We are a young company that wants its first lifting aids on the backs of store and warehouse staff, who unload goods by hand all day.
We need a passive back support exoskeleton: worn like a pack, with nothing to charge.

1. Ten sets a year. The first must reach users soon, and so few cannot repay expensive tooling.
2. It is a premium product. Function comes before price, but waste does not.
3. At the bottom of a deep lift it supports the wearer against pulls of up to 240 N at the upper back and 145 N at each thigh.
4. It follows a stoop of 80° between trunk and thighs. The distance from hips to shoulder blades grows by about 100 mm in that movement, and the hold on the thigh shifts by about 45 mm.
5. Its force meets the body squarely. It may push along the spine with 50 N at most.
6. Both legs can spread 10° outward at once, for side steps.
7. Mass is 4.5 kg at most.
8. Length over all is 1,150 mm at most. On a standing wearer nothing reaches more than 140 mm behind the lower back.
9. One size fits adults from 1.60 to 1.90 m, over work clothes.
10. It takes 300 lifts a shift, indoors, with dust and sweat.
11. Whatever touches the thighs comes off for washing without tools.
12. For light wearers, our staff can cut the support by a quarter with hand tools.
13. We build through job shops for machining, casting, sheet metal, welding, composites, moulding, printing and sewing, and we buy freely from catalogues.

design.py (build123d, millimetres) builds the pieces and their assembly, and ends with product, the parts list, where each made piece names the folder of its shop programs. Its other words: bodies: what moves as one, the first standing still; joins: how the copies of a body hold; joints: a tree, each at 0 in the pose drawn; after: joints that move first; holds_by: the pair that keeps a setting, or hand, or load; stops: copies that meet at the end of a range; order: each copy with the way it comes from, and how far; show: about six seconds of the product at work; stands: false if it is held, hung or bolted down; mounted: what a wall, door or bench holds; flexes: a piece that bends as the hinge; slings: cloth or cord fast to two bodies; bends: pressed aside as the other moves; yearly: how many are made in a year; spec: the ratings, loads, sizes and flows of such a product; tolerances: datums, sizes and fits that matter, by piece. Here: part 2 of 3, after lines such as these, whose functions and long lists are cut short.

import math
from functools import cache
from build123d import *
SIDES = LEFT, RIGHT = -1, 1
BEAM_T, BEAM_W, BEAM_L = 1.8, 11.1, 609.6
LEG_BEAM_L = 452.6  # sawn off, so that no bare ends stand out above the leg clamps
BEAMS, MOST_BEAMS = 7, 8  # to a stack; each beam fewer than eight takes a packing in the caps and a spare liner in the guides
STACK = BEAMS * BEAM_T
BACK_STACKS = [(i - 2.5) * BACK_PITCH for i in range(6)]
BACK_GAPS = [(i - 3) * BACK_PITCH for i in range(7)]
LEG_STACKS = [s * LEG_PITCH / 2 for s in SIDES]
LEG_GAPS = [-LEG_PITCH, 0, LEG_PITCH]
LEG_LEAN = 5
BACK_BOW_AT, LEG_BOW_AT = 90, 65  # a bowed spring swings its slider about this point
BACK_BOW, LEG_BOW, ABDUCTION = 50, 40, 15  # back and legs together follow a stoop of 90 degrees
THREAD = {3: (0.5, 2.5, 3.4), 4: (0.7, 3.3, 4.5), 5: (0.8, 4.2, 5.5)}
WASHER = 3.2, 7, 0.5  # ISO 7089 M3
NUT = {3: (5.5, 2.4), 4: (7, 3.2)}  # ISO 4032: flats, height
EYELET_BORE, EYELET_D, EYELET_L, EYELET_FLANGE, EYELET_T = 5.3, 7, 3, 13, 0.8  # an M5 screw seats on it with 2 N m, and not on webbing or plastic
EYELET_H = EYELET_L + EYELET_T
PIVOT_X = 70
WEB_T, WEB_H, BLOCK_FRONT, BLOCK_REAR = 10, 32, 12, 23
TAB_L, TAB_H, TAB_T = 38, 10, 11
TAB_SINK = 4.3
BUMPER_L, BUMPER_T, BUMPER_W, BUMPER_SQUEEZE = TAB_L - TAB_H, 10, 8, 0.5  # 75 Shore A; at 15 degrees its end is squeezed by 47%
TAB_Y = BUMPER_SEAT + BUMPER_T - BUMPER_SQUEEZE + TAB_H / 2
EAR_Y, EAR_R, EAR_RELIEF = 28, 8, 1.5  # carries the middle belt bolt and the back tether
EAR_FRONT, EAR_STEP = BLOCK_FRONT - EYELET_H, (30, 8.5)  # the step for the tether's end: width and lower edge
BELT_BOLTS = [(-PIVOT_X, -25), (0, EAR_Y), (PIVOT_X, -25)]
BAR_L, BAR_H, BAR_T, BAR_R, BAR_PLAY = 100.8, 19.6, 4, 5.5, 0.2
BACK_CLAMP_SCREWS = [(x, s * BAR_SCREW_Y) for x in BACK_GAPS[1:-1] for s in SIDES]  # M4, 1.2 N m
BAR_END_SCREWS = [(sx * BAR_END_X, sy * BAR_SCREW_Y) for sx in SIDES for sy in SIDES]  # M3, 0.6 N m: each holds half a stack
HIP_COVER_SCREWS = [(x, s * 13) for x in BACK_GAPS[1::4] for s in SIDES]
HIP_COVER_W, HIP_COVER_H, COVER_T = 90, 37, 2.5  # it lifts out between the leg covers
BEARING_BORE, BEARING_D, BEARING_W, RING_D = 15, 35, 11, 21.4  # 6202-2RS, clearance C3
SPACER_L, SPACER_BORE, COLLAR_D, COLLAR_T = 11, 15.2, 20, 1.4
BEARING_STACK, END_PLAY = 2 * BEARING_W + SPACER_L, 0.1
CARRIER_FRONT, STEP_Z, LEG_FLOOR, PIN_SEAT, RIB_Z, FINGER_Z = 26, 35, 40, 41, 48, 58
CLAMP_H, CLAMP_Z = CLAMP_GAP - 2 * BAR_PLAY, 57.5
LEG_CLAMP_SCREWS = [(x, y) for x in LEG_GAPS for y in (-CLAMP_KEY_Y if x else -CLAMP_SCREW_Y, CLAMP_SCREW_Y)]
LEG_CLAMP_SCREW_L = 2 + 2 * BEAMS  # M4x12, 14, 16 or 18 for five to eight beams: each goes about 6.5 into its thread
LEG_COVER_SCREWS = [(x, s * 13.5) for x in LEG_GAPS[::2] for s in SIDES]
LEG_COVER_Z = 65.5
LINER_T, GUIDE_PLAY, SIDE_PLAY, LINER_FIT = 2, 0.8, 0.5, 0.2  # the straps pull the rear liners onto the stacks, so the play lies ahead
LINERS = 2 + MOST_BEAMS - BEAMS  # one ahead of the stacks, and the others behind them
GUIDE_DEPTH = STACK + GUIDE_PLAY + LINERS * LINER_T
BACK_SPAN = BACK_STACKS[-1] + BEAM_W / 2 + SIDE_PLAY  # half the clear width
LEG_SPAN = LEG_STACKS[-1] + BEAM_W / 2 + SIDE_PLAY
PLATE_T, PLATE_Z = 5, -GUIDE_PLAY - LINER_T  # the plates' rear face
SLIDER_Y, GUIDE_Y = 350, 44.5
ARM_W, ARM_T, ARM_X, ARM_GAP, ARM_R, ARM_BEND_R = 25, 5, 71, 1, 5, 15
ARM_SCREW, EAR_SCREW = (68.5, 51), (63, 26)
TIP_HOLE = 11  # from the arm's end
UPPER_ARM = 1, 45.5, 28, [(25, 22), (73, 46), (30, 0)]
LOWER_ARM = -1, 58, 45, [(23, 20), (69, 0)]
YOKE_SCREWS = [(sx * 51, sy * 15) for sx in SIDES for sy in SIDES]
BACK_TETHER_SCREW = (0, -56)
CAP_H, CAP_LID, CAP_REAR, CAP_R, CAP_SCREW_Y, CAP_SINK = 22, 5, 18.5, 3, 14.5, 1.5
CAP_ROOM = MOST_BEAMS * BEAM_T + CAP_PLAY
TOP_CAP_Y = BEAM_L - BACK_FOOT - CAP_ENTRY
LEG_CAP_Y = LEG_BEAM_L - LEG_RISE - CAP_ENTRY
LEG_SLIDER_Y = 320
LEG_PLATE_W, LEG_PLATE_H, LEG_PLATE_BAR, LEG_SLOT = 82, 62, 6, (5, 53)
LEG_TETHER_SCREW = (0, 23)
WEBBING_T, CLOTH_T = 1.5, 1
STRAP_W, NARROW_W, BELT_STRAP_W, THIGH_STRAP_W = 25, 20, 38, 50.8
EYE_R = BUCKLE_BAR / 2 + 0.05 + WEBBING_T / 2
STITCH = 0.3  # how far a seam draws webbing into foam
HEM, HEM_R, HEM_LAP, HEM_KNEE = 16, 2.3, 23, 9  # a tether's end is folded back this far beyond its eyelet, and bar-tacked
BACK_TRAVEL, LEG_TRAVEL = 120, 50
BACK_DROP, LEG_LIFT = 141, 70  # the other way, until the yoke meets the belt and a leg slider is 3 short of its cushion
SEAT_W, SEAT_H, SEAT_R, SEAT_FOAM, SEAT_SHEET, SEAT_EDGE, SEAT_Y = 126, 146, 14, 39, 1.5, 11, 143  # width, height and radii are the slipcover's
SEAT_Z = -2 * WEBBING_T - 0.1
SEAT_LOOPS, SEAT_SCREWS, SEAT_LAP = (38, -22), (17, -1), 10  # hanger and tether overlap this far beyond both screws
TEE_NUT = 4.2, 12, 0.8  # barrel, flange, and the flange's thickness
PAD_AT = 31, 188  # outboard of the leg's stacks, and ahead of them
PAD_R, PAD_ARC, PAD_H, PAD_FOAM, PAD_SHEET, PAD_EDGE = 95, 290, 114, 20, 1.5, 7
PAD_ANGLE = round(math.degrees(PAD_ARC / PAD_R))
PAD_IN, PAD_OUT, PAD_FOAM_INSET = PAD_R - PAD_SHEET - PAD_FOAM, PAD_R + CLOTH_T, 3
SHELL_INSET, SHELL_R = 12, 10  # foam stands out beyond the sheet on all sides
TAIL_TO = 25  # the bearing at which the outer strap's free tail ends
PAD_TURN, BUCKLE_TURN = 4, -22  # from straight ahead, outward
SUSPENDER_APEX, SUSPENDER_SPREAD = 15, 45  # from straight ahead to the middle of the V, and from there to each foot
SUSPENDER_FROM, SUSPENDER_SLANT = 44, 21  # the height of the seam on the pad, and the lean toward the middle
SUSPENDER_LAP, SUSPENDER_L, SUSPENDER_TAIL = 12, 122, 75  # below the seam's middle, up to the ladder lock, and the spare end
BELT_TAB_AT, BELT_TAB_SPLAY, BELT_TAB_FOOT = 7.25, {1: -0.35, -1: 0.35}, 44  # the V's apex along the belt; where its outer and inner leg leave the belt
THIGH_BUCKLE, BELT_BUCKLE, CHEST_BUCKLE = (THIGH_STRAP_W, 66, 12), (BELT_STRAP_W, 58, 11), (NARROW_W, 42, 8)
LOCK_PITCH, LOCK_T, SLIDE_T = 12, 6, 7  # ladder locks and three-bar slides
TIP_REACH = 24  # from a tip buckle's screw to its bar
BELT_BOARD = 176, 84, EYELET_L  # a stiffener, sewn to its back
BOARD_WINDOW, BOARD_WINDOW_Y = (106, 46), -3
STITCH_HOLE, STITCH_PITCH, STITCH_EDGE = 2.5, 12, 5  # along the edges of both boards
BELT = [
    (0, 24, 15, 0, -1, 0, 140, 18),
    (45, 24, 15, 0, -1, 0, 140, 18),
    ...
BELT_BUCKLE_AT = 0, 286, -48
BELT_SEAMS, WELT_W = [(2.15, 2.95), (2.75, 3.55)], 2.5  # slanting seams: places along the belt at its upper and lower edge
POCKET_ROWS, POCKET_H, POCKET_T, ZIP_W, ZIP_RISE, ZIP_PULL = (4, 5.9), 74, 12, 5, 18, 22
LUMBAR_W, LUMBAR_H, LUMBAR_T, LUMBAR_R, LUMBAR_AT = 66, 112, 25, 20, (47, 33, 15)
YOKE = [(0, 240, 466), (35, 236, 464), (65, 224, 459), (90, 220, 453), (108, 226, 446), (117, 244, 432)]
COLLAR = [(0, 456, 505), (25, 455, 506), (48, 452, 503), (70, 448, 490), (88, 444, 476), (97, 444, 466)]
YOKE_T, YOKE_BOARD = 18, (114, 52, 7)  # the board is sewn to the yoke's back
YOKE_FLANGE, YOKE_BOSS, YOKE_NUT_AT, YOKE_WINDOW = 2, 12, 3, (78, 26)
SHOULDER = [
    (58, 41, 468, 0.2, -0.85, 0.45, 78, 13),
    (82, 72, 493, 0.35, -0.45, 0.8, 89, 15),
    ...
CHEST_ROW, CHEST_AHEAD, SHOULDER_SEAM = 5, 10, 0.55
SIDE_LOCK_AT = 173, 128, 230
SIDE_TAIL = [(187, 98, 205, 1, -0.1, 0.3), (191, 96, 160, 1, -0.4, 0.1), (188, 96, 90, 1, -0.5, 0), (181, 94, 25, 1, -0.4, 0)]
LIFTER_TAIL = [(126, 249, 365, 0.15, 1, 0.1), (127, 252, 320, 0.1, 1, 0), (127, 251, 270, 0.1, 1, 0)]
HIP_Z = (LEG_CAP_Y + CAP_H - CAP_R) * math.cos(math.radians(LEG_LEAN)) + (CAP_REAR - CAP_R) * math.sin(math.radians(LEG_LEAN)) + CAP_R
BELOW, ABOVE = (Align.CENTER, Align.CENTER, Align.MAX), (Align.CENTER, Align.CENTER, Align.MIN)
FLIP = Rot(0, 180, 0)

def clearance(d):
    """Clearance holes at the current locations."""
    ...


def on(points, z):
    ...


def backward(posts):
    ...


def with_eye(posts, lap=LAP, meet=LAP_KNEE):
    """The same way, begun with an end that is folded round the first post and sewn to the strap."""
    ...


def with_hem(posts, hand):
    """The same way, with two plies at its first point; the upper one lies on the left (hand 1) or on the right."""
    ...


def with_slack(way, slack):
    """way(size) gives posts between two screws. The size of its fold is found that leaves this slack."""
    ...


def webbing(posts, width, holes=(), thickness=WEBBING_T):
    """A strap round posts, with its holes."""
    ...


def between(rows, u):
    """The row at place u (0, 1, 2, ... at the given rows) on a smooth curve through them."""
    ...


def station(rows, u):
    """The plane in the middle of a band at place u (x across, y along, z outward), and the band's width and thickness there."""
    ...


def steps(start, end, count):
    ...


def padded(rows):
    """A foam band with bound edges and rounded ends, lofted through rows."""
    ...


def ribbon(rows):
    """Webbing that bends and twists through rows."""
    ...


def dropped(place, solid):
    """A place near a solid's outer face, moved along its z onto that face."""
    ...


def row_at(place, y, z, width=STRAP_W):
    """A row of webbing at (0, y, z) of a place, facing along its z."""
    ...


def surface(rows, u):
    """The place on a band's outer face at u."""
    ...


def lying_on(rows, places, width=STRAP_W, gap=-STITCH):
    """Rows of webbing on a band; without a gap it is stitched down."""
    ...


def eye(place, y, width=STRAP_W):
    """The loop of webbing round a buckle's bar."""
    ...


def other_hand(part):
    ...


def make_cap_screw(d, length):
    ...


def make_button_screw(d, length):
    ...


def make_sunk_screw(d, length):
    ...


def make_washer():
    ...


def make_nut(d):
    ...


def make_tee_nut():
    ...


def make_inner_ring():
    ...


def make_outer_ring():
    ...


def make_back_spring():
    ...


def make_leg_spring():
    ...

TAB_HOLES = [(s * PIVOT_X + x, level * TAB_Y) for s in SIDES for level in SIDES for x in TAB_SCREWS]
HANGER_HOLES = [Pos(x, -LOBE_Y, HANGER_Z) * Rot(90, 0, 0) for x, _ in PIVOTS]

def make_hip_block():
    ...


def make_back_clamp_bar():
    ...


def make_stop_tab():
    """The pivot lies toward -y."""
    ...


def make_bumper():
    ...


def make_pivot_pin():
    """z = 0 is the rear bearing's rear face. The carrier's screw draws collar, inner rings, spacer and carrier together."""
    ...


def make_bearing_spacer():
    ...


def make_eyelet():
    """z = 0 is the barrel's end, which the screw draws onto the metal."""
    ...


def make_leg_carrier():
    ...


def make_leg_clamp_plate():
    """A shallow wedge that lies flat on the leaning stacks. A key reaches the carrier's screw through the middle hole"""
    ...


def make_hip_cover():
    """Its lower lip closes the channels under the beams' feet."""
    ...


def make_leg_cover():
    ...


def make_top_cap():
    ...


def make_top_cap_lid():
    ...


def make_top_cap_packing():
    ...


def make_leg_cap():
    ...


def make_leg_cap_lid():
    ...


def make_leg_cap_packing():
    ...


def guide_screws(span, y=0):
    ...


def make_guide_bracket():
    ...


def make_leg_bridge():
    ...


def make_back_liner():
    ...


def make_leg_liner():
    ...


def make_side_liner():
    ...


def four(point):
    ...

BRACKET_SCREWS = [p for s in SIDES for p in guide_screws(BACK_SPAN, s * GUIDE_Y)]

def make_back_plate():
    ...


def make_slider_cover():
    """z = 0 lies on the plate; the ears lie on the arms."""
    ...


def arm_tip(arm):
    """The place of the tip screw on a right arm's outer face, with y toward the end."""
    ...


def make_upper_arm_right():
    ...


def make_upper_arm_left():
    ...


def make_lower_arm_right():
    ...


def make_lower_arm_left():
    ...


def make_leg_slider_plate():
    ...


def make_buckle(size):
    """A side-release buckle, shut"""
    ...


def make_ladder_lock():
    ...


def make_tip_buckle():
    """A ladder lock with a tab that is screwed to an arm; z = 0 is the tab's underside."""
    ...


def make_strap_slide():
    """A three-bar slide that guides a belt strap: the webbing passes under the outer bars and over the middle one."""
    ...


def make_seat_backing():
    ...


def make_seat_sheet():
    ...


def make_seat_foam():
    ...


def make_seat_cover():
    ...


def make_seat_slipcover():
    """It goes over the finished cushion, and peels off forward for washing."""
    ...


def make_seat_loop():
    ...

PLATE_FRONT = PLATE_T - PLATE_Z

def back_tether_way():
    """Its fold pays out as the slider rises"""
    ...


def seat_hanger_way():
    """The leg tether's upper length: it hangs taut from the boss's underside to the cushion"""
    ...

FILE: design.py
def leg_tether_way():
    """The lower length is box-stitched to the upper one behind the cushion; it bellies forward until the slider has dropped"""
    lying, plate, r = -SEAT_Z - 1.5 * WEBBING_T, PLATE_FRONT + WEBBING_T / 2, 6
    high, low = SEAT_SCREWS[0] + SEAT_LAP - SEAT_Y, LEG_TETHER_SCREW[1] - LEG_SLIDER_Y
    leaves, lands = -SEAT_Y - SEAT_H / 2, low + HEM_LAP - HEM + 2

    def way(belly):
        return [(lying, high, 0), (lying + r, leaves, r), (belly, (leaves + lands) / 2, -2 * r), (plate + r, lands, r), (plate, low, 0)]

    posts = backward(with_hem(backward(with_slack(way, LEG_TRAVEL)), -1))
    return posts, [*[(lying, y - SEAT_Y, THREAD[3][2]) for y in SEAT_SCREWS], (plate, low, EYELET_D)]


def make_back_tether():
    posts, holes = back_tether_way()
    return webbing(posts, STRAP_W, holes)


@cache
def make_seat_hanger():
    posts, holes = seat_hanger_way()
    return webbing(posts, NARROW_W, holes)


@cache
def make_leg_tether():
    posts, holes = leg_tether_way()
    return webbing(posts, NARROW_W, holes)


# ---------------------------------------------------------------- Thigh pads: z along the thigh, y forward


def pad_angle(inset):
    return PAD_ANGLE - 2 * math.degrees(inset / PAD_R)


def pad_layer(inside, outside, inset, edge=0):
    """A part of a ring about the thigh, drawn in by inset from the pad's rim."""
    angle = pad_angle(inset)
    with BuildPart() as layer:
        with BuildSketch(Plane.YZ.rotated((0, 0, -angle / 2))) as section:
            with Locations(((inside + outside) / 2, 0)):
                Rectangle(outside - inside, PAD_H - 2 * inset)
            if edge:
                fillet(section.vertices().group_by(Axis.X)[0], edge)
        revolve(axis=Axis.Z, revolution_arc=angle)
    return layer.part


@cache
def make_thigh_shell():
    with BuildPart() as shell:
        add(pad_layer(PAD_R - PAD_SHEET, PAD_R, SHELL_INSET))
        fillet(shell.edges().sort_by(SortBy.LENGTH)[:4], SHELL_R)
    return shell.part


@cache
def make_thigh_foam():
    return pad_layer(PAD_IN, PAD_R - PAD_SHEET, PAD_FOAM_INSET)


@cache
def make_thigh_facing():
    return pad_layer(PAD_R, PAD_OUT, 0)


def thigh_filling():
    return pad_layer(PAD_IN, PAD_OUT, CLOTH_T, PAD_EDGE - CLOTH_T)


@cache
def make_thigh_lining():
    with BuildPart() as lining:
        add(pad_layer(PAD_IN - CLOTH_T, PAD_R, 0, PAD_EDGE))
        add(thigh_filling(), mode=Mode.SUBTRACT)
    return lining.part


THIGH_BUCKLE_AT = Pos(*PAD_AT) * Rot(0, 0, -BUCKLE_TURN) * Pos(0, PAD_OUT + THIGH_BUCKLE[2] / 2) * Rot(-90, 0, 90)


def thigh_strap_posts(side):
    """From the slider's bar round the pad to the buckle, on the right leg; side 1 is the outer strap, which is pulled through the buckle to set the loop."""
    bar = side * (LEG_PLATE_W - LEG_PLATE_BAR) / 2, PLATE_T / 2 - PLATE_Z, side * (math.hypot(LEG_PLATE_BAR, PLATE_T) + WEBBING_T + 0.1) / 2
    end = (THIGH_BUCKLE_AT * Pos(0, -side * THIGH_BUCKLE[1] / 2, 0)).position
    posts = with_eye([bar, (*PAD_AT, side * (PAD_OUT + WEBBING_T / 2)), (end.X, end.Y, -side * EYE_R)])
    posts = backward(with_eye(backward(posts)))
    if side == 1:
        over = PAD_OUT + 1.5 * WEBBING_T + 0.1
        tail = Vector(PAD_AT) + Vector(over, -5).rotate(Axis.Z, TAIL_TO)
        posts[-1:] = (*PAD_AT, -over), (tail.X, tail.Y, 0)
    return posts


@cache
def make_thigh_strap_outer():
    return webbing(thigh_strap_posts(1), THIGH_STRAP_W)


@cache
def make_thigh_strap_inner():
    return webbing(thigh_strap_posts(-1), THIGH_STRAP_W)


LOCK_TILT = math.asin((WEBBING_T + 0.1) / LOCK_PITCH)  # both plies pass under a ladder lock's end bar


def suspender_posts():
    """From the pad round the ladder lock's middle bar, and back under its end bar, which pinches the tail; x along it, y outward.
    It is taut on a standing wearer, and goes slack as the thigh rises."""
    end_bar = SUSPENDER_L - LOCK_PITCH * math.cos(LOCK_TILT), EYE_R + LOCK_PITCH * math.sin(LOCK_TILT)
    return [(-SUSPENDER_LAP, 0, 0), (SUSPENDER_L, EYE_R, EYE_R), (*end_bar, -EYE_R), (SUSPENDER_L - SUSPENDER_TAIL, 9, 0)]


@cache
def make_suspender():
    return webbing(suspender_posts(), STRAP_W)


# ---------------------------------------------------------------- Places

WAIST = Pos(0, 0, HIP_Z)
FRAME = Rot(90, 0, 0)
HIP = WAIST * FRAME
SLIDER = HIP * Pos(0, SLIDER_Y, 0)
TOP_CAP = HIP * Pos(0, TOP_CAP_Y, 0)
SIDE_VIEW = Rot(0, 90, 0)


def pivot(side):
    return HIP * Pos(side * PIVOT_X, 0, 0)


def leg(side):
    return pivot(side) * Pos(0, 0, LEG_FLOOR) * Rot(LEG_LEAN, 0, 0)


def leg_cap(side):
    return leg(side) * Pos(0, -LEG_CAP_Y, 0) * Rot(0, 0, 180)


def leg_slider(side):
    return leg(side) * Pos(0, -LEG_SLIDER_Y, 0)


def seat(side, depth=0):
    return leg(side) * Pos(0, -SEAT_Y, SEAT_Z - depth) * FLIP


def thigh(side):
    """The left leg takes the right leg's straps upside down."""
    return leg_slider(side) * Rot(-90, 0, 0) * (FLIP if side == LEFT else Rot(0, 0, 0))


def thigh_pad(side):
    return thigh(side) * Pos(*PAD_AT) * Rot(0, 0, -PAD_TURN)


def suspender_foot(side, arm):
    """The middle of a suspender's seam on the pad; arm 1 is the outer one of the V."""
    bearing = 90 - side * (SUSPENDER_APEX + arm * SUSPENDER_SPREAD)
    on_pad = leg_slider(side) * Rot(-90, 0, 0) * Pos(side * PAD_AT[0], PAD_AT[1], SUSPENDER_FROM) * Rot(0, 0, bearing) * Pos(PAD_OUT + WEBBING_T / 2, 0, 0)
    return on_pad * Rot(-side * arm * SUSPENDER_SLANT, 0, 0) * Plane((0, 0, 0), (0, 0, 1), (0, 1, 0)).location


def suspender_lock(side, arm):
    return suspender_foot(side, arm) * Pos(SUSPENDER_L, EYE_R, 0) * Rot(0, 0, -math.degrees(LOCK_TILT)) * Plane((0, 0, 0), (0, 0, 1), (0, 1, 0)).location


def handed(place, side):
    """A place on the right, or its image on the left."""
    plane, flip = Plane(place), lambda v: Vector(side * v.X, v.Y, v.Z)
    return Plane(flip(plane.origin), flip(plane.x_dir) * side, flip(plane.z_dir)).location


def liners(place):
    return [place * Pos(0, 0, z) for z in (PLATE_Z, *(STACK + k * LINER_T for k in range(LINERS - 1)))]


def side_liners(place, span):
    return [place * Pos(s * (span + LINER_T / 2), 0, PLATE_Z + GUIDE_DEPTH / 2) * SIDE_VIEW for s in SIDES]


GUIDES = [SLIDER * Pos(0, s * GUIDE_Y, 0) for s in SIDES]
TETHER_SEATS = [SLIDER * Pos(*BACK_TETHER_SCREW, -PLATE_FRONT) * FLIP, *[leg_slider(s) * Pos(*LEG_TETHER_SCREW, -PLATE_FRONT) * FLIP for s in SIDES]]
BELT_SEATS = [HIP * Pos(x, y, -BLOCK_FRONT) * FLIP for x, y in BELT_BOLTS]
ARMS = FRAME * Pos(0, SLIDER_Y, PLATE_Z)
UPPER_TIP, LOWER_TIP = ARMS * arm_tip(UPPER_ARM), ARMS * arm_tip(LOWER_ARM)
SIDE_LOCK = Plane(SIDE_LOCK_AT, (0, -0.25, 0.97), (1, 0, 0)).location
BELT_SLIDE = surface(BELT, 6.7) * Pos(0, 0, SLIDE_T / 2)
BELT_CLASP = Plane(BELT_BUCKLE_AT, (0, 0, -1), (0, 1, 0)).location
CHEST_END = surface(SHOULDER, CHEST_ROW)
CHEST_CLASP = Plane((0, CHEST_END.position.Y + CHEST_AHEAD, CHEST_END.position.Z), (0, 0, -1), (0, 1, 0)).location


# ---------------------------------------------------------------- Belt and harness, as sold for hiking packs


def both_sides(rows):
    """Rows from the spine to the right, with their images to the left before them."""
    return [(-r[0], *r[1:3], *([-r[3], *r[4:]] if r[3:] else [])) for r in rows[:0:-1]] + rows


@cache
def belt_band():
    return padded(both_sides(BELT))


def make_hip_belt():
    """Three holes are punched through it, for the bolts' heads."""
    with BuildPart() as belt:
        add(belt_band())
        for top, bottom in BELT_SEAMS:
            welt = ribbon([row_at(dropped(surface(BELT, u) * Pos(across, 0, 0), belt_band()), 0, STITCH, WELT_W) for u, across in zip(steps(top, bottom, 6), steps(-56, 54, 6))])
            add([welt, other_hand(welt)])
        with Locations(*[Pos(x, BLOCK_FRONT, z) * Rot(-90, 0, 0) for x, z in BELT_BOLTS]):
            Cylinder(EYELET_FLANGE / 2 + 1, 2 * BELT[0][-1], align=ABOVE, mode=Mode.SUBTRACT)
    return belt.part


def make_belt_board():
    width, height, thickness = BELT_BOARD
    with BuildPart() as board:
        with BuildSketch():
            RectangleRounded(width, height, 12)
            with GridLocations(STITCH_PITCH, height - 2 * STITCH_EDGE, int(width / STITCH_PITCH), 2):
                Circle(STITCH_HOLE / 2, mode=Mode.SUBTRACT)
            with Locations((0, BOARD_WINDOW_Y)):
                RectangleRounded(*BOARD_WINDOW, 10, mode=Mode.SUBTRACT)
            with Locations(*BELT_BOLTS):
                Circle(EYELET_D / 2 + 0.25, mode=Mode.SUBTRACT)
        extrude(amount=thickness)
    return board.part


def make_yoke_board():
    """Its bosses stand on the back plate at z = 0, and trap four nuts."""
    width, height, thickness = YOKE_BOARD
    with BuildPart() as board:
        with BuildSketch(Plane.XY.offset(thickness)):
            RectangleRounded(width, height, 5)
            RectangleRounded(*YOKE_WINDOW, 5, mode=Mode.SUBTRACT)
            with GridLocations(STITCH_PITCH, height - 2 * STITCH_EDGE, int(YOKE_WINDOW[0] / STITCH_PITCH) + 2, 2):
                Circle(STITCH_HOLE / 2, mode=Mode.SUBTRACT)
        extrude(amount=-YOKE_FLANGE)
        with on(YOKE_SCREWS, 0):
            Cylinder(YOKE_BOSS / 2, thickness, align=ABOVE)
            clearance(4)
        with BuildSketch(Plane.XY.offset(YOKE_NUT_AT)):
            with on(YOKE_SCREWS, 0):
                RegularPolygon(NUT[4][0] / 2 + 0.15, 6, major_radius=False)
        extrude(amount=thickness, mode=Mode.SUBTRACT)
    return board.part


@cache
def belt_webbing():
    """The right belt strap, from the pocket's end through a slide to the buckle."""
    side = [*lying_on(BELT, (5.95, 6.15)), *[row_at(BELT_SLIDE, y, 0) for y in (-11, 11)], *lying_on(BELT, (7.2,), gap=1)]
    return ribbon([*side, *lying_on(BELT, steps(7.6, 8.4, 3), BELT_STRAP_W, 0.6), *[row_at(BELT_CLASP, -BELT_BUCKLE[1] / 2 - y, 0, BELT_STRAP_W) for y in (14, EYE_R)]])


def strap_section(points, outward):
    """The section of webbing whose underside runs through three points."""
    under, over = Edge.make_three_point_arc(*points), Edge.make_three_point_arc(*[p + outward * WEBBING_T for p in points[::-1]])
    return Wire([under, Edge.make_line(under @ 1, over @ 0), over, Edge.make_line(over @ 1, under @ 0)])


def section_on(solid, u, across, lift):
    """The section of a strap that runs across the belt at place u, and lies on the belt or on its webbing."""
    place = surface(BELT, u) * Pos(across, 0, 0)
    return strap_section([(dropped(place * Pos(0, y, 0), solid) * Pos(0, 0, lift)).position for y in steps(-STRAP_W / 2, STRAP_W / 2, 2)], Plane(place).z_dir)


@cache
def belt_tab(arm):
    """From a right suspender's ladder lock up to the belt's webbing, where both tabs are box-stitched, the inner one uppermost."""
    lock, lift = Plane(WAIST.inverse() * suspender_lock(RIGHT, arm)), WEBBING_T * (arm < 0)
    free = [[lock.from_local_coords((x, LOCK_PITCH + y, (0 if x else 0.1) - WEBBING_T / 2)) for x in steps(STRAP_W / 2, -STRAP_W / 2, 2)] for y in (EYE_R, 10)]
    foot = section_on(belt_band(), BELT_TAB_AT + BELT_TAB_SPLAY[arm], BELT_TAB_FOOT, lift + 0.5)
    seam = [section_on(belt_webbing(), BELT_TAB_AT, s * (STRAP_W / 2 - 1), lift) for s in SIDES[::-1]]
    with BuildPart() as tab:
        add(Solid.make_loft([*[strap_section(row, lock.z_dir) for row in free], foot]))
        add(Solid.make_loft([foot, *seam], ruled=True))
        add(eye(lock.location, LOCK_PITCH))
    return tab.part


def make_outer_belt_tab_right():
    return belt_tab(1)


def make_outer_belt_tab_left():
    return other_hand(belt_tab(1))


def make_inner_belt_tab_right():
    return belt_tab(-1)


def make_inner_belt_tab_left():
    return other_hand(belt_tab(-1))


@cache
def make_belt_strap_right():
    """The buckle grips it; its tail is pulled to tighten the belt."""
    bar = -BELT_BUCKLE[1] / 2
    turned = BELT_CLASP * Pos(0, bar, 0) * Rot(-40, 0, 0)
    with BuildPart() as strap:
        add(belt_webbing())
        add(eye(BELT_CLASP, bar, BELT_STRAP_W))
        add(ribbon([*[row_at(turned, -y, 0, BELT_STRAP_W - 1) for y in (EYE_R, 10)], *lying_on(BELT, steps(8.5, 7.4, 3), BELT_STRAP_W - 1, 7)]))
    return strap.part


def make_belt_strap_left():
    return other_hand(make_belt_strap_right())


@cache
def make_belt_pocket_right():
    rows = [(*row_at(surface(BELT, u), 0, POCKET_T / 2 - STITCH)[:6], POCKET_H, POCKET_T) for u in steps(*POCKET_ROWS, 4)]
    pouch = padded(rows)
    with BuildPart() as pocket:
        add(pouch)
        add(ribbon([row_at(dropped(surface(rows, u) * Pos(-ZIP_RISE, 0, 0), pouch), 0, STITCH, ZIP_W) for u in steps(0.5, 3.5, 6)]))
        add(ribbon([row_at(surface(rows, 0.8) * Pos(y - ZIP_RISE, 0, 0), 0, z, ZIP_W - 1) for y, z in zip(steps(-1, ZIP_PULL, 2), (1, 2.5, 3))]))
    return pocket.part


def make_belt_pocket_left():
    return other_hand(make_belt_pocket_right())


def yoke_panel(rows, thickness):
    """A quilted panel that wraps the upper back and leans in toward the neck."""
    rows, sections = both_sides(rows), []
    last = len(rows) - 1
    for u in [0, 0.25, 0.55, *steps(1, last - 1, 2 * last - 4), last - 0.55, last - 0.25, last]:
        x, low, high = between(rows, u)
        half = thickness / 2 * min(1, 0.35 + 0.65 * math.sqrt(min(u, last - u)))
        wrap = 20 * (max(abs(x) - 45, 0) / 70) ** 2
        middle = [Vector(x, PLATE_FRONT + YOKE_BOARD[2] + YOKE_T / 2 + wrap + 42 * (max(z - 400, 0) / 100) ** 2 + 8 * (max(300 - z, 0) / 80) ** 2, z) for z in steps(low + half, high - half, 10)]
        ways = [(middle[min(i + 1, 10)] - middle[max(i - 1, 0)]).normalized() for i in range(11)]
        rear, front = [[p + Vector(0, way.Z, -way.Y) * s * half for p, way in zip(middle, ways)] for s in SIDES]
        top = Edge.make_three_point_arc(rear[-1], middle[-1] + ways[-1] * half, front[-1])
        bottom = Edge.make_three_point_arc(front[0], middle[0] - ways[0] * half, rear[0])
        sections.append(Wire([Edge.make_spline(rear, parameters=list(range(11))), top, Edge.make_spline(front[::-1], parameters=list(range(11))), bottom]))
    return Solid.make_loft(sections)


def make_harness():
    """Yoke, collar and both shoulder straps, with the tabs for their ladder locks."""
    with BuildPart() as strap:
        add(padded(SHOULDER))
        add(cross_band(SHOULDER_SEAM, -32, 32, WELT_W, 0))
        end = station(SHOULDER, len(SHOULDER) - 1)[0].location
        add(ribbon([row_at(end, -8, 0), row_at(end, 8, 0), row_at(SIDE_LOCK, -LOCK_PITCH - EYE_R, 0)]))
        add(eye(SIDE_LOCK, -LOCK_PITCH))
    with BuildPart() as harness:
        add(yoke_panel(YOKE, YOKE_T))
        add(yoke_panel(COLLAR, YOKE_T - 1))
        add(strap.part)
        add(other_hand(strap.part))
    return harness.part


@cache
def make_load_lifter_right():
    """From an upper arm's buckle down the front of the shoulder strap."""
    buckle = UPPER_TIP * Pos(0, TIP_REACH, LOCK_T / 2)
    with BuildPart() as strap:
        add(ribbon([row_at(buckle, EYE_R, 0), row_at(buckle, 14, -2), row_at(surface(SHOULDER, 2.5), 0, 9), *lying_on(SHOULDER, (3, 3.3, 3.6, 3.9, 4.2)), *[(*row, STRAP_W, WEBBING_T) for row in LIFTER_TAIL]]))
        add(eye(buckle, 0))
    return strap.part


def make_load_lifter_left():
    return other_hand(make_load_lifter_right())


@cache
def make_side_strap_right():
    """From a lower arm to the shoulder strap's ladder lock; its tail hangs free."""
    lying = WEBBING_T / 2
    bend = (Vector(SIDE_LOCK_AT) + LOWER_TIP.position) / 2 + Vector(14, -8, -14)
    with BuildPart() as strap:
        add(ribbon([*[row_at(LOWER_TIP, y, lying) for y in (-22, -8, 6, TIP_HOLE + 5)], (*bend, 1, -0.3, 0, STRAP_W, WEBBING_T), row_at(SIDE_LOCK, LOCK_PITCH + 10, 0), row_at(SIDE_LOCK, LOCK_PITCH + EYE_R, 0)]))
        add(eye(SIDE_LOCK, LOCK_PITCH))
        add(ribbon([*[row_at(SIDE_LOCK * Pos(0, LOCK_PITCH, 0) * Rot(55, 0, 0), y, 0, STRAP_W - 1) for y in (EYE_R, 12)], *[(*row, STRAP_W - 1, WEBBING_T) for row in SIDE_TAIL]]))
        # The end is folded back and bar-tacked round its eyelet.
        with Locations(LOWER_TIP * Pos(0, -6, WEBBING_T - STITCH)):
            Box(STRAP_W - 0.4, 30, WEBBING_T + STITCH, align=ABOVE)
        with Locations(LOWER_TIP):
            Cylinder(EYELET_D / 2, 6 * WEBBING_T, mode=Mode.SUBTRACT)
    return strap.part


def make_side_strap_left():
    return other_hand(make_side_strap_right())


@cache
def make_chest_strap_right():
    bar = -CHEST_BUCKLE[1] / 2
    lying = [row_at(CHEST_END * Rot(0, 0, -90), y, WEBBING_T / 2 + gap, NARROW_W) for y, gap in ((-12, -STITCH), (8, 0.4), (28, 2.3))]
    with BuildPart() as strap:
        add(ribbon([*lying, row_at(CHEST_CLASP, bar - 20, 0, NARROW_W), row_at(CHEST_CLASP, bar - EYE_R, 0, NARROW_W)]))
        add(eye(CHEST_CLASP, bar, NARROW_W))
    return strap.part


def make_chest_strap_left():
    return other_hand(make_chest_strap_right())


def cross_band(u, start, end, width, lift):
    """Webbing across the right shoulder strap at place u, stitched down at its ends."""
    place = surface(SHOULDER, u) * Rot(0, 0, -90)
    with BuildPart() as band:
        add(ribbon([row_at(place, y, z, width) for y, z in zip(steps(start, end, 4), (0, 0.8 * lift, lift, 0.8 * lift, 0))]))
    return band.part


@cache
def make_strap_keeper_right():
    return cross_band(3.75, -33, 33, NARROW_W, 3.2)


def make_strap_keeper_left():
    return other_hand(make_strap_keeper_right())


@cache
def make_hose_loop_right():
    return cross_band(0.85, -14, 24, 10, 2.5)


def make_hose_loop_left():
    return other_hand(make_hose_loop_right())


@cache
def make_lumbar_pad():
    with BuildPart() as pad:
        with BuildSketch():
            RectangleRounded(LUMBAR_W, LUMBAR_H, LUMBAR_R)
        extrude(amount=LUMBAR_T)
        fillet(pad.edges().group_by(Axis.Z)[-1], SEAT_EDGE - CLOTH_T)
    return pad.part


if __name__ == "__main__":
    assembly = Compound(children=[
        HIP * make_hip_block(),  # Hip block-1
        HIP * make_back_spring(),  # Back spring-1
        HIP * Pos(0, 0, STACK) * make_back_clamp_bar(),  # Back clamp bar-1
        *[HIP * Pos(x, y, STACK + BAR_T) * make_cap_screw(4, 25) for x, y in BACK_CLAMP_SCREWS],  # Back clamp screw
        *[HIP * Pos(x, y, STACK + BAR_T) * make_cap_screw(3, 25) for x, y in BAR_END_SCREWS],  # Bar end screw
        HIP * Pos(0, 0, BLOCK_REAR) * make_hip_cover(),  # Hip cover-1
        *[HIP * Pos(x, y, BLOCK_REAR + COVER_T) * make_sunk_screw(3, 12) for x, y in HIP_COVER_SCREWS],  # Hip cover screw
        *[pivot(s) * Rot(0, 0, turn) * Pos(0, TAB_Y, BLOCK_REAR) * make_stop_tab() for s in SIDES for turn in (180, 0)],  # Stop tab
        *[pivot(s) * Pos(0, level * (TAB_Y - (TAB_H + BUMPER_T) / 2), CARRIER_FRONT) * make_bumper() for s in SIDES for level in SIDES],  # Bumper
        *[HIP * Pos(x, y, BLOCK_REAR + TAB_T - TAB_SINK) * make_cap_screw(3, 12) for x, y in TAB_HOLES],  # Tab screw
        *[pivot(s) * Pos(0, 0, BLOCK_REAR - z) * make_outer_ring() for s in SIDES for z in (BEARING_W, BEARING_STACK)],  # Bearing outer ring
        *[pivot(s) * Pos(0, 0, BLOCK_REAR - z) * make_inner_ring() for s in SIDES for z in (BEARING_W, BEARING_STACK)],  # Bearing inner ring
        *[pivot(s) * Pos(0, 0, BLOCK_REAR) * make_pivot_pin() for s in SIDES],  # Pivot pin
        *[pivot(s) * Pos(0, 0, BLOCK_REAR - BEARING_W - SPACER_L) * make_bearing_spacer() for s in SIDES],  # Bearing spacer
        *[pivot(s) * make_leg_carrier() for s in SIDES],  # Leg carrier
        *[pivot(s) * Pos(0, 0, PIN_SEAT) * make_cap_screw(4, 12) for s in SIDES],  # Carrier screw
        *[leg(s) * make_leg_spring() for s in SIDES],  # Leg spring
        *[pivot(s) * make_leg_clamp_plate() for s in SIDES],  # Leg clamp plate
        *[pivot(s) * Pos(x, y, CLAMP_Z) * make_cap_screw(4, LEG_CLAMP_SCREW_L) for s in SIDES for x, y in LEG_CLAMP_SCREWS],  # Leg clamp screw
        *[pivot(s) * make_leg_cover() for s in SIDES],  # Leg cover
        *[pivot(s) * Pos(x, y, LEG_COVER_Z) * make_sunk_screw(3, 12) for s in SIDES for x, y in LEG_COVER_SCREWS],  # Leg cover screw
        TOP_CAP * make_top_cap(),  # Top cap-1
        TOP_CAP * make_top_cap_lid(),  # Top cap lid-1
        TOP_CAP * Pos(0, 0, CAP_ROOM - BEAM_T) * make_top_cap_packing(),  # Top cap packing-1
        *[TOP_CAP * Pos(x, CAP_SCREW_Y, CAP_REAR - CAP_SINK) * make_button_screw(3, 22) for x in BACK_GAPS],  # Top cap screw
        *[TOP_CAP * Pos(x, CAP_SCREW_Y, 0.3 - CAP_LID) * make_nut(3) for x in BACK_GAPS],  # Top cap nut
        *[leg_cap(s) * make_leg_cap() for s in SIDES],  # Leg cap
        *[leg_cap(s) * make_leg_cap_lid() for s in SIDES],  # Leg cap lid
        *[leg_cap(s) * Pos(0, 0, CAP_ROOM - BEAM_T) * make_leg_cap_packing() for s in SIDES],  # Leg cap packing
        *[leg_cap(s) * Pos(x, CAP_SCREW_Y, CAP_REAR - CAP_SINK) * make_button_screw(3, 22) for s in SIDES for x in LEG_GAPS],  # Leg cap screw
        *[leg_cap(s) * Pos(x, CAP_SCREW_Y, 0.3 - CAP_LID) * make_nut(3) for s in SIDES for x in LEG_GAPS],  # Leg cap nut
        SLIDER * Pos(0, 0, -PLATE_FRONT) * make_back_plate(),  # Back plate-1
        *[place * Pos(0, 0, PLATE_Z) * make_guide_bracket() for place in GUIDES],  # Guide bracket
        *[at * make_back_liner() for place in GUIDES for at in liners(place)],  # Back liner
        *[at * make_side_liner() for place in GUIDES for at in side_liners(place, BACK_SPAN)],  # Side liner
        *[SLIDER * Pos(x, y, -PLATE_FRONT) * FLIP * make_sunk_screw(4, 12) for x, y in BRACKET_SCREWS],  # Bracket screw
        WAIST * ARMS * make_upper_arm_left(),  # Upper arm left-1
        WAIST * ARMS * make_upper_arm_right(),  # Upper arm right-1
        WAIST * ARMS * make_lower_arm_left(),  # Lower arm left-1
        WAIST * ARMS * make_lower_arm_right(),  # Lower arm right-1
        *[SLIDER * Pos(x, y, PLATE_Z + ARM_T) * make_button_screw(5, 10) for x, y in four(ARM_SCREW)],  # Arm screw
        SLIDER * Pos(0, 0, PLATE_Z) * make_slider_cover(),  # Slider cover-1
        *[SLIDER * Pos(x, y, PLATE_Z + ARM_T + COVER_T) * make_button_screw(4, 12) for x, y in four(EAR_SCREW)],  # Slider cover screw
        WAIST * make_harness(),  # Harness-1
        SLIDER * Pos(0, 0, -PLATE_FRONT) * FLIP * make_yoke_board(),  # Yoke board-1
        *[SLIDER * Pos(x, y, -PLATE_FRONT - YOKE_NUT_AT) * FLIP * make_nut(4) for x, y in YOKE_SCREWS],  # Yoke nut
        *[SLIDER * Pos(x, y, PLATE_Z) * make_button_screw(4, 12) for x, y in YOKE_SCREWS],  # Yoke screw
        *[WAIST * handed(UPPER_TIP, s) * make_tip_buckle() for s in SIDES],  # Tip buckle
        *[WAIST * handed(UPPER_TIP, s) * Pos(0, 0, LOCK_T - 1) * make_button_screw(5, 10) for s in SIDES],  # Upper tip screw
        WAIST * make_load_lifter_left(),  # Load lifter left-1
        WAIST * make_load_lifter_right(),  # Load lifter right-1
        WAIST * make_strap_keeper_left(),  # Strap keeper left-1
        WAIST * make_strap_keeper_right(),  # Strap keeper right-1
        WAIST * make_hose_loop_left(),  # Hose loop left-1
        WAIST * make_hose_loop_right(),  # Hose loop right-1
        WAIST * make_side_strap_left(),  # Side strap left-1
        WAIST * make_side_strap_right(),  # Side strap right-1
        *[WAIST * handed(LOWER_TIP, s) * make_eyelet() for s in SIDES],  # Lower tip eyelet
        *[WAIST * handed(LOWER_TIP, s) * Pos(0, 0, EYELET_H) * make_button_screw(5, 8) for s in SIDES],  # Lower tip screw
        *[WAIST * handed(SIDE_LOCK, s) * make_ladder_lock() for s in SIDES],  # Ladder lock
        WAIST * make_chest_strap_left(),  # Chest strap left-1
        WAIST * make_chest_strap_right(),  # Chest strap right-1
        WAIST * CHEST_CLASP * make_buckle(CHEST_BUCKLE),  # Chest buckle-1
        WAIST * make_hip_belt(),  # Hip belt-1
        WAIST * make_belt_pocket_left(),  # Belt pocket left-1
        WAIST * make_belt_pocket_right(),  # Belt pocket right-1
        WAIST * make_belt_strap_left(),  # Belt strap left-1
        WAIST * make_belt_strap_right(),  # Belt strap right-1
        WAIST * BELT_CLASP * make_buckle(BELT_BUCKLE),  # Belt buckle-1

        HIP * Pos(0, 0, -BLOCK_FRONT) * FLIP * make_belt_board(),  # Belt board-1
        *[place * make_eyelet() for place in BELT_SEATS],  # Belt eyelet
        *[place * Pos(0, 0, EYELET_H) * make_button_screw(5, 14) for place in BELT_SEATS],  # Belt bolt
        *[WAIST * Pos(s * LUMBAR_AT[0], *LUMBAR_AT[1:]) * Rot(-90, 0, 0) * make_lumbar_pad() for s in SIDES],  # Lumbar pad
        HIP * SIDE_VIEW * make_back_tether(),  # Back tether-1
        *[pivot(s) * SIDE_VIEW * make_seat_hanger() for s in SIDES],  # Seat hanger
        *[leg(s) * SIDE_VIEW * make_leg_tether() for s in SIDES],  # Leg tether
        *[place * make_eyelet() for place in TETHER_SEATS],  # Tether eyelet
        HIP * Pos(0, EAR_Y, -EAR_FRONT) * FLIP * make_eyelet(),  # Tether eyelet-4
        *[HIP * place * make_eyelet() for place in HANGER_HOLES],  # Hanger eyelet
        *[HIP * place * Pos(0, 0, EYELET_H) * make_button_screw(5, 12) for place in HANGER_HOLES],  # Hanger screw
        *[place * Pos(0, 0, EYELET_H) * make_button_screw(5, 8) for place in TETHER_SEATS],  # Tether screw
        *[seat(s) * make_seat_backing() for s in SIDES],  # Seat backing
        *[seat(s, CLOTH_T) * make_seat_sheet() for s in SIDES],  # Seat sheet
        *[seat(s, CLOTH_T + SEAT_SHEET) * make_seat_foam() for s in SIDES],  # Seat foam
        *[seat(s, CLOTH_T) * make_seat_cover() for s in SIDES],  # Seat cover
        *[seat(s, CLOTH_T) * make_seat_slipcover() for s in SIDES],  # Seat slipcover
        *[leg(s) * Pos(0, y - SEAT_Y, 0) * FRAME * make_seat_loop() for s in SIDES for y in SEAT_LOOPS],  # Seat loop
        *[seat(s, CLOTH_T + SEAT_SHEET) * Pos(0, y, 0) * FLIP * make_tee_nut() for s in SIDES for y in SEAT_SCREWS],  # Tee nut
        *[seat(s, -2 * WEBBING_T) * Pos(0, y, 0) * FLIP * make_washer() for s in SIDES for y in SEAT_SCREWS],  # Seat washer
        *[seat(s, -2 * WEBBING_T - WASHER[2]) * Pos(0, y, 0) * FLIP * make_button_screw(3, 6) for s in SIDES for y in SEAT_SCREWS],  # Seat screw
        *[leg_slider(s) * Pos(0, 0, -PLATE_FRONT) * make_leg_slider_plate() for s in SIDES],  # Leg slider plate
        *[leg_slider(s) * Pos(0, 0, PLATE_Z) * make_leg_bridge() for s in SIDES],  # Leg bridge
        *[at * make_leg_liner() for s in SIDES for at in liners(leg_slider(s))],  # Leg liner
        *[at * make_side_liner() for s in SIDES for at in side_liners(leg_slider(s), LEG_SPAN)],  # Side liner
        *[leg_slider(s) * Pos(x, y, -PLATE_FRONT) * FLIP * make_sunk_screw(4, 12) for s in SIDES for x, y in guide_screws(LEG_SPAN)],  # Bridge screw
        *[thigh_pad(s) * make_thigh_shell() for s in SIDES],  # Thigh shell
        *[thigh_pad(s) * make_thigh_foam() for s in SIDES],  # Thigh foam
        *[thigh_pad(s) * make_thigh_lining() for s in SIDES],  # Thigh lining
        *[thigh_pad(s) * make_thigh_facing() for s in SIDES],  # Thigh facing
        *[thigh(s) * make_thigh_strap_outer() for s in SIDES],  # Thigh strap outer
        *[thigh(s) * make_thigh_strap_inner() for s in SIDES],  # Thigh strap inner
        *[thigh(s) * THIGH_BUCKLE_AT * make_buckle(THIGH_BUCKLE) for s in SIDES],  # Thigh buckle
        *[suspender_foot(s, arm) * make_suspender() for s in SIDES for arm in SIDES],  # Suspender
        *[suspender_lock(s, arm) * make_ladder_lock() for s in SIDES for arm in SIDES],  # Suspender lock
        WAIST * make_inner_belt_tab_left(),  # Inner belt tab left-1
        WAIST * make_outer_belt_tab_left(),  # Outer belt tab left-1
        WAIST * make_inner_belt_tab_right(),  # Inner belt tab right-1
        WAIST * make_outer_belt_tab_right(),  # Outer belt tab right-1
        *[WAIST * handed(BELT_SLIDE, s) * make_strap_slide() for s in SIDES],  # Strap slide
    ])


# ---------------------------------------------------------------- The product

NAME = {LEFT: "left", RIGHT: "right"}
ALUMINIUM, BENT_ALUMINIUM = "aluminium 6061-T6", "aluminium 5052-H32"
BLUE_METAL, BLACK_METAL = "#1f35a8 anodised aluminium", "#1d1d1f anodised aluminium"
BLUE, BLACK, BLACK_STEEL = "#1f35a8 plastic", "#1b1b1c plastic", "blackened steel"
BLACK_CLOTH, GREY_CLOTH, NAVY_CLOTH = "#19191a fabric", "#333433 fabric", "#2c3346 fabric"
FRONT, REAR, UP, DOWN = [0, 1, 0], [0, -1, 0], [0, 0, 1], [0, 0, -1]
BEAM_GRAMS = 18.9
HARNESS, HIP_BELT = "hiking pack shoulder harness with yoke, straps and buckles", "hiking pack hip belt with straps and buckles"
SEW_ON_LOCK, BEARING = "ladder lock 25 mm on a sew-on webbing tab", "BEARING 6202"


def made(material, finish, *names, folder=None):
    return {name: {"folder": folder or name.lower().replace(" ", "_"), "material": material, "finish": finish} for name in names}


def screws(size, *names, finish=BLACK_STEEL):
    return {name: {"bought": size, "finish": finish} for name in names}


def sold(what, material, finish, grams, *names, **more):
    return {name: {"bought": what, "material": material, "finish": finish, "grams": grams, **more} for name in names}


def copies(name, count, first=1):
    return [f"{name}-{first + i}" for i in range(count)]


def share(side, name, count=1, before=0):
    """One side's copies of a piece; the left side's come first."""
    return copies(name, count, before + 1 + count * (side == RIGHT))


def one(side, name):
    return share(side, name)[0]


def pair(*names):
    return [f"{name} {NAME[s]}-1" for name in names for s in SIDES]


def spot(place, *at):
    return list((place * Pos(*at)).position)


def toward(place, *way):
    return list((place * Pos(*way)).position - place.position)


def put(names, way=None, travel=30):
    return {"put": [names] if isinstance(names, str) else names, **({"from": way, "travel": travel} if way else {})}


def threaded(*names):
    """Limp webbing is laid or threaded in by hand."""
    return [{"put": [name], "in_place": "threaded"} for name in names]


def carrier_body(s):
    counts = {"Pivot pin": 1, "Bearing inner ring": 2, "Bearing spacer": 1, "Leg carrier": 1, "Carrier screw": 1, "Leg clamp plate": 1, "Leg clamp screw": 6, "Leg cover": 1, "Leg cover screw": 4}
    return [copy for name, count in counts.items() for copy in share(s, name, count)]


def leg_body(s):
    counts = {"Leg spring": 1, "Leg cap": 1, "Leg cap lid": 1, "Leg cap packing": 1, "Leg cap screw": 3, "Leg cap nut": 3, "Seat backing": 1, "Seat sheet": 1, "Seat foam": 1, "Seat cover": 1, "Seat slipcover": 1, "Seat loop": 2, "Tee nut": 2, "Seat washer": 2, "Seat screw": 2, "Leg tether": 1}
    return [copy for name, count in counts.items() for copy in share(s, name, count)]


def leg_slider_body(s):
    counts = {"Leg slider plate": 1, "Leg bridge": 1, "Leg liner": LINERS, "Bridge screw": 4, "Thigh shell": 1, "Thigh foam": 1, "Thigh lining": 1, "Thigh facing": 1, "Thigh strap outer": 1, "Thigh strap inner": 1, "Thigh buckle": 1}
    return [*(copy for name, count in counts.items() for copy in share(s, name, count)), *share(s, "Side liner", 2, 4), *share(s, "Tether eyelet", 1, 1), *share(s, "Tether screw", 1, 1)]


def back_slider_body():
    counts = {"Back plate": 1, "Guide bracket": 2, "Back liner": 2 * LINERS, "Side liner": 4, "Bracket screw": 8, "Arm screw": 4, "Slider cover": 1, "Slider cover screw": 4, "Harness": 1, "Yoke board": 1, "Yoke nut": 4, "Yoke screw": 4, "Tip buckle": 2, "Upper tip screw": 2, "Lower tip eyelet": 2, "Lower tip screw": 2, "Ladder lock": 2, "Chest buckle": 1, "Tether eyelet": 1, "Tether screw": 1}
    paired = pair("Upper arm", "Lower arm", "Load lifter", "Side strap", "Chest strap", "Strap keeper", "Hose loop")
    return [copy for name, count in counts.items() for copy in copies(name, count)] + paired


def leg_joints(s):
    side = NAME[s]
    return [
        # The bumpers centre the pivot and are squeezed hard at 15 degrees. A leg swings inward once the other has made room.
        {"name": f"{side} leg pivot", "type": "hinge", "on": "hip", "moves": f"{side} carrier", "at": spot(pivot(s), 0, 0, BLOCK_REAR), "axis": [0, -s, 0], "range": [-ABDUCTION, ABDUCTION], "after": {f"{NAME[-s]} leg pivot": ABDUCTION}, "holds_by": "load"},
        {"name": f"{side} leg spring", "type": "hinge", "on": f"{side} carrier", "moves": f"{side} leg", "at": spot(leg(s), 0, -LEG_BOW_AT, STACK / 2), "axis": [1, 0, 0], "range": [0, LEG_BOW], "after": {f"{side} leg slider": 40}, "flexes": one(s, "Leg spring")},
        {"name": f"{side} leg slider", "type": "slide", "on": f"{side} leg", "moves": f"{side} slider", "at": spot(leg_slider(s), 0, 0, STACK / 2), "axis": toward(leg(s), 0, -1, 0), "range": [-LEG_LIFT, LEG_TRAVEL], "holds_by": "load"},
    ]


def belt_tabs(s):
    return [f"{arm} belt tab {NAME[s]}-1" for arm in ("Inner", "Outer")]


def leg_joins(s):
    facing, straps = one(s, "Thigh facing"), [one(s, "Thigh strap outer"), one(s, "Thigh strap inner")]
    suspenders = share(s, "Suspender", 2)
    return [
        *[[piece, one(s, "Pivot pin"), "press"] for piece in (*share(s, "Bearing inner ring", 2), one(s, "Leg carrier"))],
        *[[bumper, tab, "glue"] for bumper, tab in zip(share(s, "Bumper", 2), share(s, "Stop tab", 2))],
        *[[nut, one(s, "Seat sheet"), "press"] for nut in share(s, "Tee nut", 2)],
        [one(s, "Seat foam"), one(s, "Seat sheet"), "glue"],
        [one(s, "Seat cover"), one(s, "Seat backing"), "sew"],
        # Held by hook-and-loop tape round the cushion's sides, and peeled off for washing
        [one(s, "Seat slipcover"), one(s, "Seat cover"), "glue"],
        [one(s, "Seat hanger"), one(s, "Leg tether"), "sew"],
        *[[loop, one(s, "Seat backing"), "sew"] for loop in share(s, "Seat loop", 2)],
        [one(s, "Thigh foam"), one(s, "Thigh shell"), "glue"],
        [one(s, "Thigh lining"), facing, "sew"],
        # The outer strap only lies on the pad, so that the loop opens at the buckle.
        *[[strap, facing, "sew"] for strap in straps[1:] + suspenders],
        # "tie" is webbing round a bar: a sewn eye, or a turn that the buckle grips
        *[[strap, one(s, end), "tie"] for strap in straps for end in ("Leg slider plate", "Thigh buckle")],
        *[[strap, lock, "tie"] for strap, lock in zip(suspenders, share(s, "Suspender lock", 2))],
        [*belt_tabs(s), "sew"], [belt_tabs(s)[1], f"Belt strap {NAME[s]}-1", "sew"],
        # Held by hook-and-loop tape, and peeled off to reach the belt bolts
        [one(s, "Lumbar pad"), "Hip belt-1", "glue"],
        [f"Side strap {NAME[s]}-1", one(s, "Ladder lock"), "tie"],
        [f"Load lifter {NAME[s]}-1", one(s, "Tip buckle"), "tie"],
    ]


def pivot_steps(s):
    """Bearings and carrier are pressed on the pin at the bench, and slide into the block as one."""
    group, inner, outer = f"{NAME[s]} pivot", share(s, "Bearing inner ring", 2), share(s, "Bearing outer ring", 2)
    stack = [[inner[1], outer[1]], one(s, "Bearing spacer"), [inner[0], outer[0]], one(s, "Leg carrier"), one(s, "Carrier screw")]
    return [{"group": group, "steps": [put(one(s, "Pivot pin")), *[put(names, REAR, 50) for names in stack]]}, put(f"@{group}", REAR, 40)]


def stop_steps(n):
    return [{"group": f"stop {n}", "steps": [put(f"Stop tab-{n}"), put(f"Bumper-{n}", REAR, 15)]}, put(f"@stop {n}", [0, 0, -1 if n % 2 else 1])]


def guide_steps(bridge, pads, sides, ahead):
    return [put(bridge), *[put(pad, ahead) for pad in pads[:0:-1]], put(sides, ahead), put(pads[0], ahead)]


def cap_steps(name, n, count, ahead, behind):
    body, screws = f"{name}-{n}", [copies(f"{name} {kind}", count, 1 + count * (n - 1)) for kind in ("nut", "screw")]
    packed = {"group": f"packed {body}", "steps": [put(body), put(f"{name} packing-{n}", ahead)]}
    return [packed, put(f"@packed {body}", behind), put(f"{name} lid-{n}", ahead), put(screws[0], ahead), put(screws[1], behind)]


def back_slider_steps():
    guides = [{"group": f"guide {n + 1}", "steps": guide_steps(f"Guide bracket-{n + 1}", copies("Back liner", LINERS, LINERS * n + 1), copies("Side liner", 2, 2 * n + 1), FRONT)} for n in range(2)]
    arms = [f"{level} arm {NAME[s]}-1" for level in ("Upper", "Lower") for s in SIDES]
    steps = [put("Back plate-1"), put("@guide 1", REAR), put("@guide 2", REAR), put(copies("Bracket screw", 8), FRONT), *[put(arm, REAR) for arm in arms], put(copies("Arm screw", 4), REAR)]
    return [*guides, {"group": "back slider", "steps": steps}, put("@back slider", UP, 330)]


def leg_steps(s):
    """Tether and loops are sewn to the cushion's flat backing before its sheet goes in."""
    side, ahead, behind, down = NAME[s], toward(leg(s), 0, 0, -1), toward(leg(s), 0, 0, 1), toward(leg(s), 0, -1, 0)
    cushion = [
        put(one(s, "Seat backing")), *threaded(one(s, "Seat hanger"), one(s, "Leg tether")), put(share(s, "Seat loop", 2), behind),
        put(one(s, "Seat sheet"), ahead), put(share(s, "Tee nut", 2), ahead), put(one(s, "Seat foam"), ahead), put(one(s, "Seat cover"), ahead, 50),
        put(share(s, "Seat washer", 2), behind), put(share(s, "Seat screw", 2), behind), put(one(s, "Seat slipcover"), ahead, 50),
    ]
    slider = [*guide_steps(one(s, "Leg bridge"), share(s, "Leg liner", LINERS), share(s, "Side liner", 2, 4), ahead), put(one(s, "Leg slider plate"), ahead), put(share(s, "Bridge screw", 4), ahead)]
    return [
        {"group": f"{side} cushion", "steps": cushion}, put(f"@{side} cushion", down, 440),
        put(one(s, "Hanger eyelet"), DOWN, 10), put(one(s, "Hanger screw"), DOWN, 15),
        {"group": f"{side} slider", "steps": slider}, put(f"@{side} slider", down, 160),
        put(share(s, "Tether eyelet", 1, 1), ahead), put(share(s, "Tether screw", 1, 1), ahead),
        *cap_steps("Leg cap", 1 + (s == RIGHT), 3, ahead, behind),
    ]


def belt_steps():
    """Board and tabs are stitched to the bought belt at the bench."""
    tabs = [put([tab, lock], toward(suspender_lock(s, arm), 0, 0, 1)) for s in SIDES for arm, tab, lock in [*zip(SIDES, belt_tabs(s), share(s, "Suspender lock", 2))][::-1]]
    return [
        {"group": "belt", "steps": [put(BELT_UNIT), put("Belt board-1", REAR), *tabs]}, put("@belt", FRONT, 60),
        put(copies("Belt eyelet", 3), FRONT), put(copies("Belt bolt", 3), FRONT), put(copies("Lumbar pad", 2), FRONT),
    ]


def yoke_steps():
    """The board takes its nuts, and is sewn to the bought harness at the bench."""
    steps = [put("Yoke board-1"), put(copies("Yoke nut", 4), FRONT), put(HARNESS_UNIT, FRONT)]
    return [{"group": "yoke", "steps": steps}, put("@yoke", FRONT, 100), put(copies("Yoke screw", 4), REAR)]


def thigh_steps(s):
    """The straps are sewn to the flat facing before the pad is closed; the finished loop is hooked on the slider, and its suspenders go into the belt's locks."""
    side, behind = NAME[s], toward(thigh_pad(s), 0, -1, 0)
    pad = [
        put(one(s, "Thigh facing")), put(one(s, "Thigh buckle"), toward(thigh_pad(s), 0, 1, 0)), *threaded(one(s, "Thigh strap inner"), *share(s, "Suspender", 2)),
        put(one(s, "Thigh shell"), behind, 100), put(one(s, "Thigh foam"), behind, 100), put(one(s, "Thigh lining"), behind, 100), *threaded(one(s, "Thigh strap outer")),
    ]
    return [{"group": f"{side} pad", "steps": pad}, put(f"@{side} pad", toward(leg(s), 0, -1, 0), 120)]


def harness_steps(s):
    side, upper, lower = NAME[s], toward(handed(UPPER_TIP, s), 0, 0, 1), toward(handed(LOWER_TIP, s), 0, 0, 1)
    return [
        put(one(s, "Tip buckle"), upper), put(one(s, "Upper tip screw"), upper), *threaded(f"Load lifter {side}-1", f"Side strap {side}-1"),
        put(one(s, "Lower tip eyelet"), lower), put(one(s, "Lower tip screw"), lower),
    ]


HARNESS_UNIT = ["Harness-1", *pair("Chest strap", "Strap keeper", "Hose loop"), "Chest buckle-1", *copies("Ladder lock", 2)]
BELT_UNIT = ["Hip belt-1", *pair("Belt pocket", "Belt strap"), "Belt buckle-1", *copies("Strap slide", 2)]


def pose(back=0, rise=0, legs=(0, 0), drop=0, apart=0):
    moves = {"back spring": back, "back slider": rise}
    for s, bow in zip(SIDES, legs):
        moves |= {f"{NAME[s]} leg spring": bow, f"{NAME[s]} leg slider": drop, f"{NAME[s]} leg pivot": apart}
    return moves


product = {
    "name": "Passive back support exoskeleton",
    "yearly": 10,
    "pieces": {
        **made(ALUMINIUM, BLUE_METAL, "Hip block", "Stop tab", "Leg carrier", "Leg clamp plate", "Back clamp bar"),
        **made(ALUMINIUM, BLACK_METAL, "Back plate", "Guide bracket", "Leg slider plate", "Leg bridge"),
        **made(ALUMINIUM, BLACK_METAL, "Upper arm left", "Upper arm right", "Lower arm left", "Lower arm right"),
        **made(BENT_ALUMINIUM, "aluminium", "Thigh shell"),
        **made("alloy steel 42CrMo4", BLACK_STEEL, "Pivot pin"),
        **made(ALUMINIUM, "aluminium", "Bearing spacer"),
        **made(ALUMINIUM, BLACK_METAL, "Tether eyelet", "Hanger eyelet", "Belt eyelet", "Lower tip eyelet", folder="eyelet"),
        **made("rubber NR", "black rubber", "Bumper"),
        **made("PTFE", "white plastic", "Back liner", "Leg liner", "Side liner"),
        **made("PA12", BLUE, "Hip cover", "Leg cover"),
        **made("PA12", BLACK, "Slider cover", "Top cap", "Top cap lid", "Top cap packing", "Leg cap", "Leg cap lid", "Leg cap packing", "Yoke board"),
        **made("ABS", BLACK, "Seat sheet", "Belt board"),
        **made("foam", "#2a2a2a foam", "Seat foam", "Thigh foam", "Lumbar pad"),
        **made("fabric", BLACK_CLOTH, "Seat backing", "Seat cover", "Seat slipcover", "Seat loop", "Back tether", "Seat hanger", "Leg tether", "Thigh strap outer", "Thigh strap inner", "Suspender"),
        **made("fabric", NAVY_CLOTH, "Thigh facing"),
        **made("fabric", GREY_CLOTH, "Thigh lining"),
        **sold("set of 42 pultruded carbon fibre strips 1.8 x 11.1 x 609.6, six with a 4 mm hole at one end", "carbon fibre", "#171718 plastic", round(len(BACK_STACKS) * BEAMS * BEAM_GRAMS), "Back spring"),
        **sold("set of 14 pultruded carbon fibre strips 1.8 x 11.1 x 609.6, sawn to 452.6 with sealed ends, two with a 4 mm hole at one end", "carbon fibre", "#171718 plastic", round(len(LEG_STACKS) * BEAMS * BEAM_GRAMS * LEG_BEAM_L / BEAM_L), "Leg spring"),
        # The grams of belt, harness and buckles are estimates.
        **sold(HARNESS, "fabric", "#2b2c2b fabric", 280, "Harness"),
        **sold(HARNESS, "fabric", BLACK_CLOTH, 8, "Load lifter left", "Load lifter right"),
        **sold(HARNESS, "fabric", BLACK_CLOTH, 2, "Chest strap left", "Chest strap right", "Strap keeper left", "Strap keeper right", "Hose loop left", "Hose loop right"),
        **sold(HARNESS, "acetal (POM)", BLACK, 6, "Chest buckle"),
        **sold(HARNESS, "acetal (POM)", BLACK, 3, "Ladder lock"),
        **sold(HIP_BELT, "fabric", GREY_CLOTH, 280, "Hip belt"),
        **sold(HIP_BELT, "fabric", GREY_CLOTH, 10, "Belt pocket left", "Belt pocket right"),
        **sold(HIP_BELT, "fabric", BLACK_CLOTH, 12, "Belt strap left", "Belt strap right"),
        **sold(HIP_BELT, "acetal (POM)", BLACK, 18, "Belt buckle"),
        **sold(HIP_BELT, "acetal (POM)", BLACK, 3, "Strap slide"),
        **sold(SEW_ON_LOCK, "fabric", BLACK_CLOTH, 2, "Inner belt tab left", "Inner belt tab right", "Outer belt tab left", "Outer belt tab right"),
        **sold(SEW_ON_LOCK, "acetal (POM)", BLACK, 3, "Suspender lock"),
        **sold("lower shoulder strap 25 mm for hiking packs", "fabric", BLACK_CLOTH, 10, "Side strap left", "Side strap right"),
        **sold("side-release buckle 50 mm", "acetal (POM)", BLACK, 28, "Thigh buckle"),
        **sold("screw-on ladder lock buckle 25 mm", "acetal (POM)", BLACK, 7, "Tip buckle"),
        **sold("tee nut M3", "steel", "zinc steel", 1, "Tee nut", threads=[{"male": False, "d": 3, "pitch": 0.5, "from": [0, 0, -TEE_NUT[2]], "to": [0, 0, SEAT_SHEET + CLOTH_T]}]),
        # The catalogue's 45 g a bearing
        **sold(BEARING, "steel", "steel", 14, "Bearing inner ring"),
        **sold(BEARING, "steel", "steel", 31, "Bearing outer ring"),
        # All screws are set with medium thread lock, but for seat screws and belt bolts, whose ABS it would crack: they have a nylon patch.
        **screws("ISO4762 M4x25", "Back clamp screw"),
        **screws("ISO4762 M3x25", "Bar end screw"),
        **screws(f"ISO4762 M4x{LEG_CLAMP_SCREW_L}", "Leg clamp screw"),
        **screws("ISO4762 M4x12", "Carrier screw"),
        **screws("ISO4762 M3x12", "Tab screw"),
        **screws("ISO10642 M3x12", "Hip cover screw", "Leg cover screw"),
        **screws("ISO10642 M4x12", "Bracket screw", "Bridge screw"),
        **screws("ISO7380 M3x6", "Seat screw", finish="stainless steel"),
        **screws("ISO7380 M3x22", "Top cap screw", "Leg cap screw"),
        **screws("ISO7380 M4x12", "Yoke screw"),
        **screws("ISO7380 M4x12", "Slider cover screw", finish="stainless steel"),
        **screws("ISO7380 M5x8", "Lower tip screw", "Tether screw"),
        **screws("ISO7380 M5x12", "Hanger screw"),
        **screws("ISO7380 M5x10", "Arm screw", "Upper tip screw", finish="stainless steel"),
        **screws("ISO7380 M5x14", "Belt bolt"),
        **screws("ISO4032 M3", "Top cap nut", "Leg cap nut"),
        **screws("ISO7089 M3", "Seat washer"),
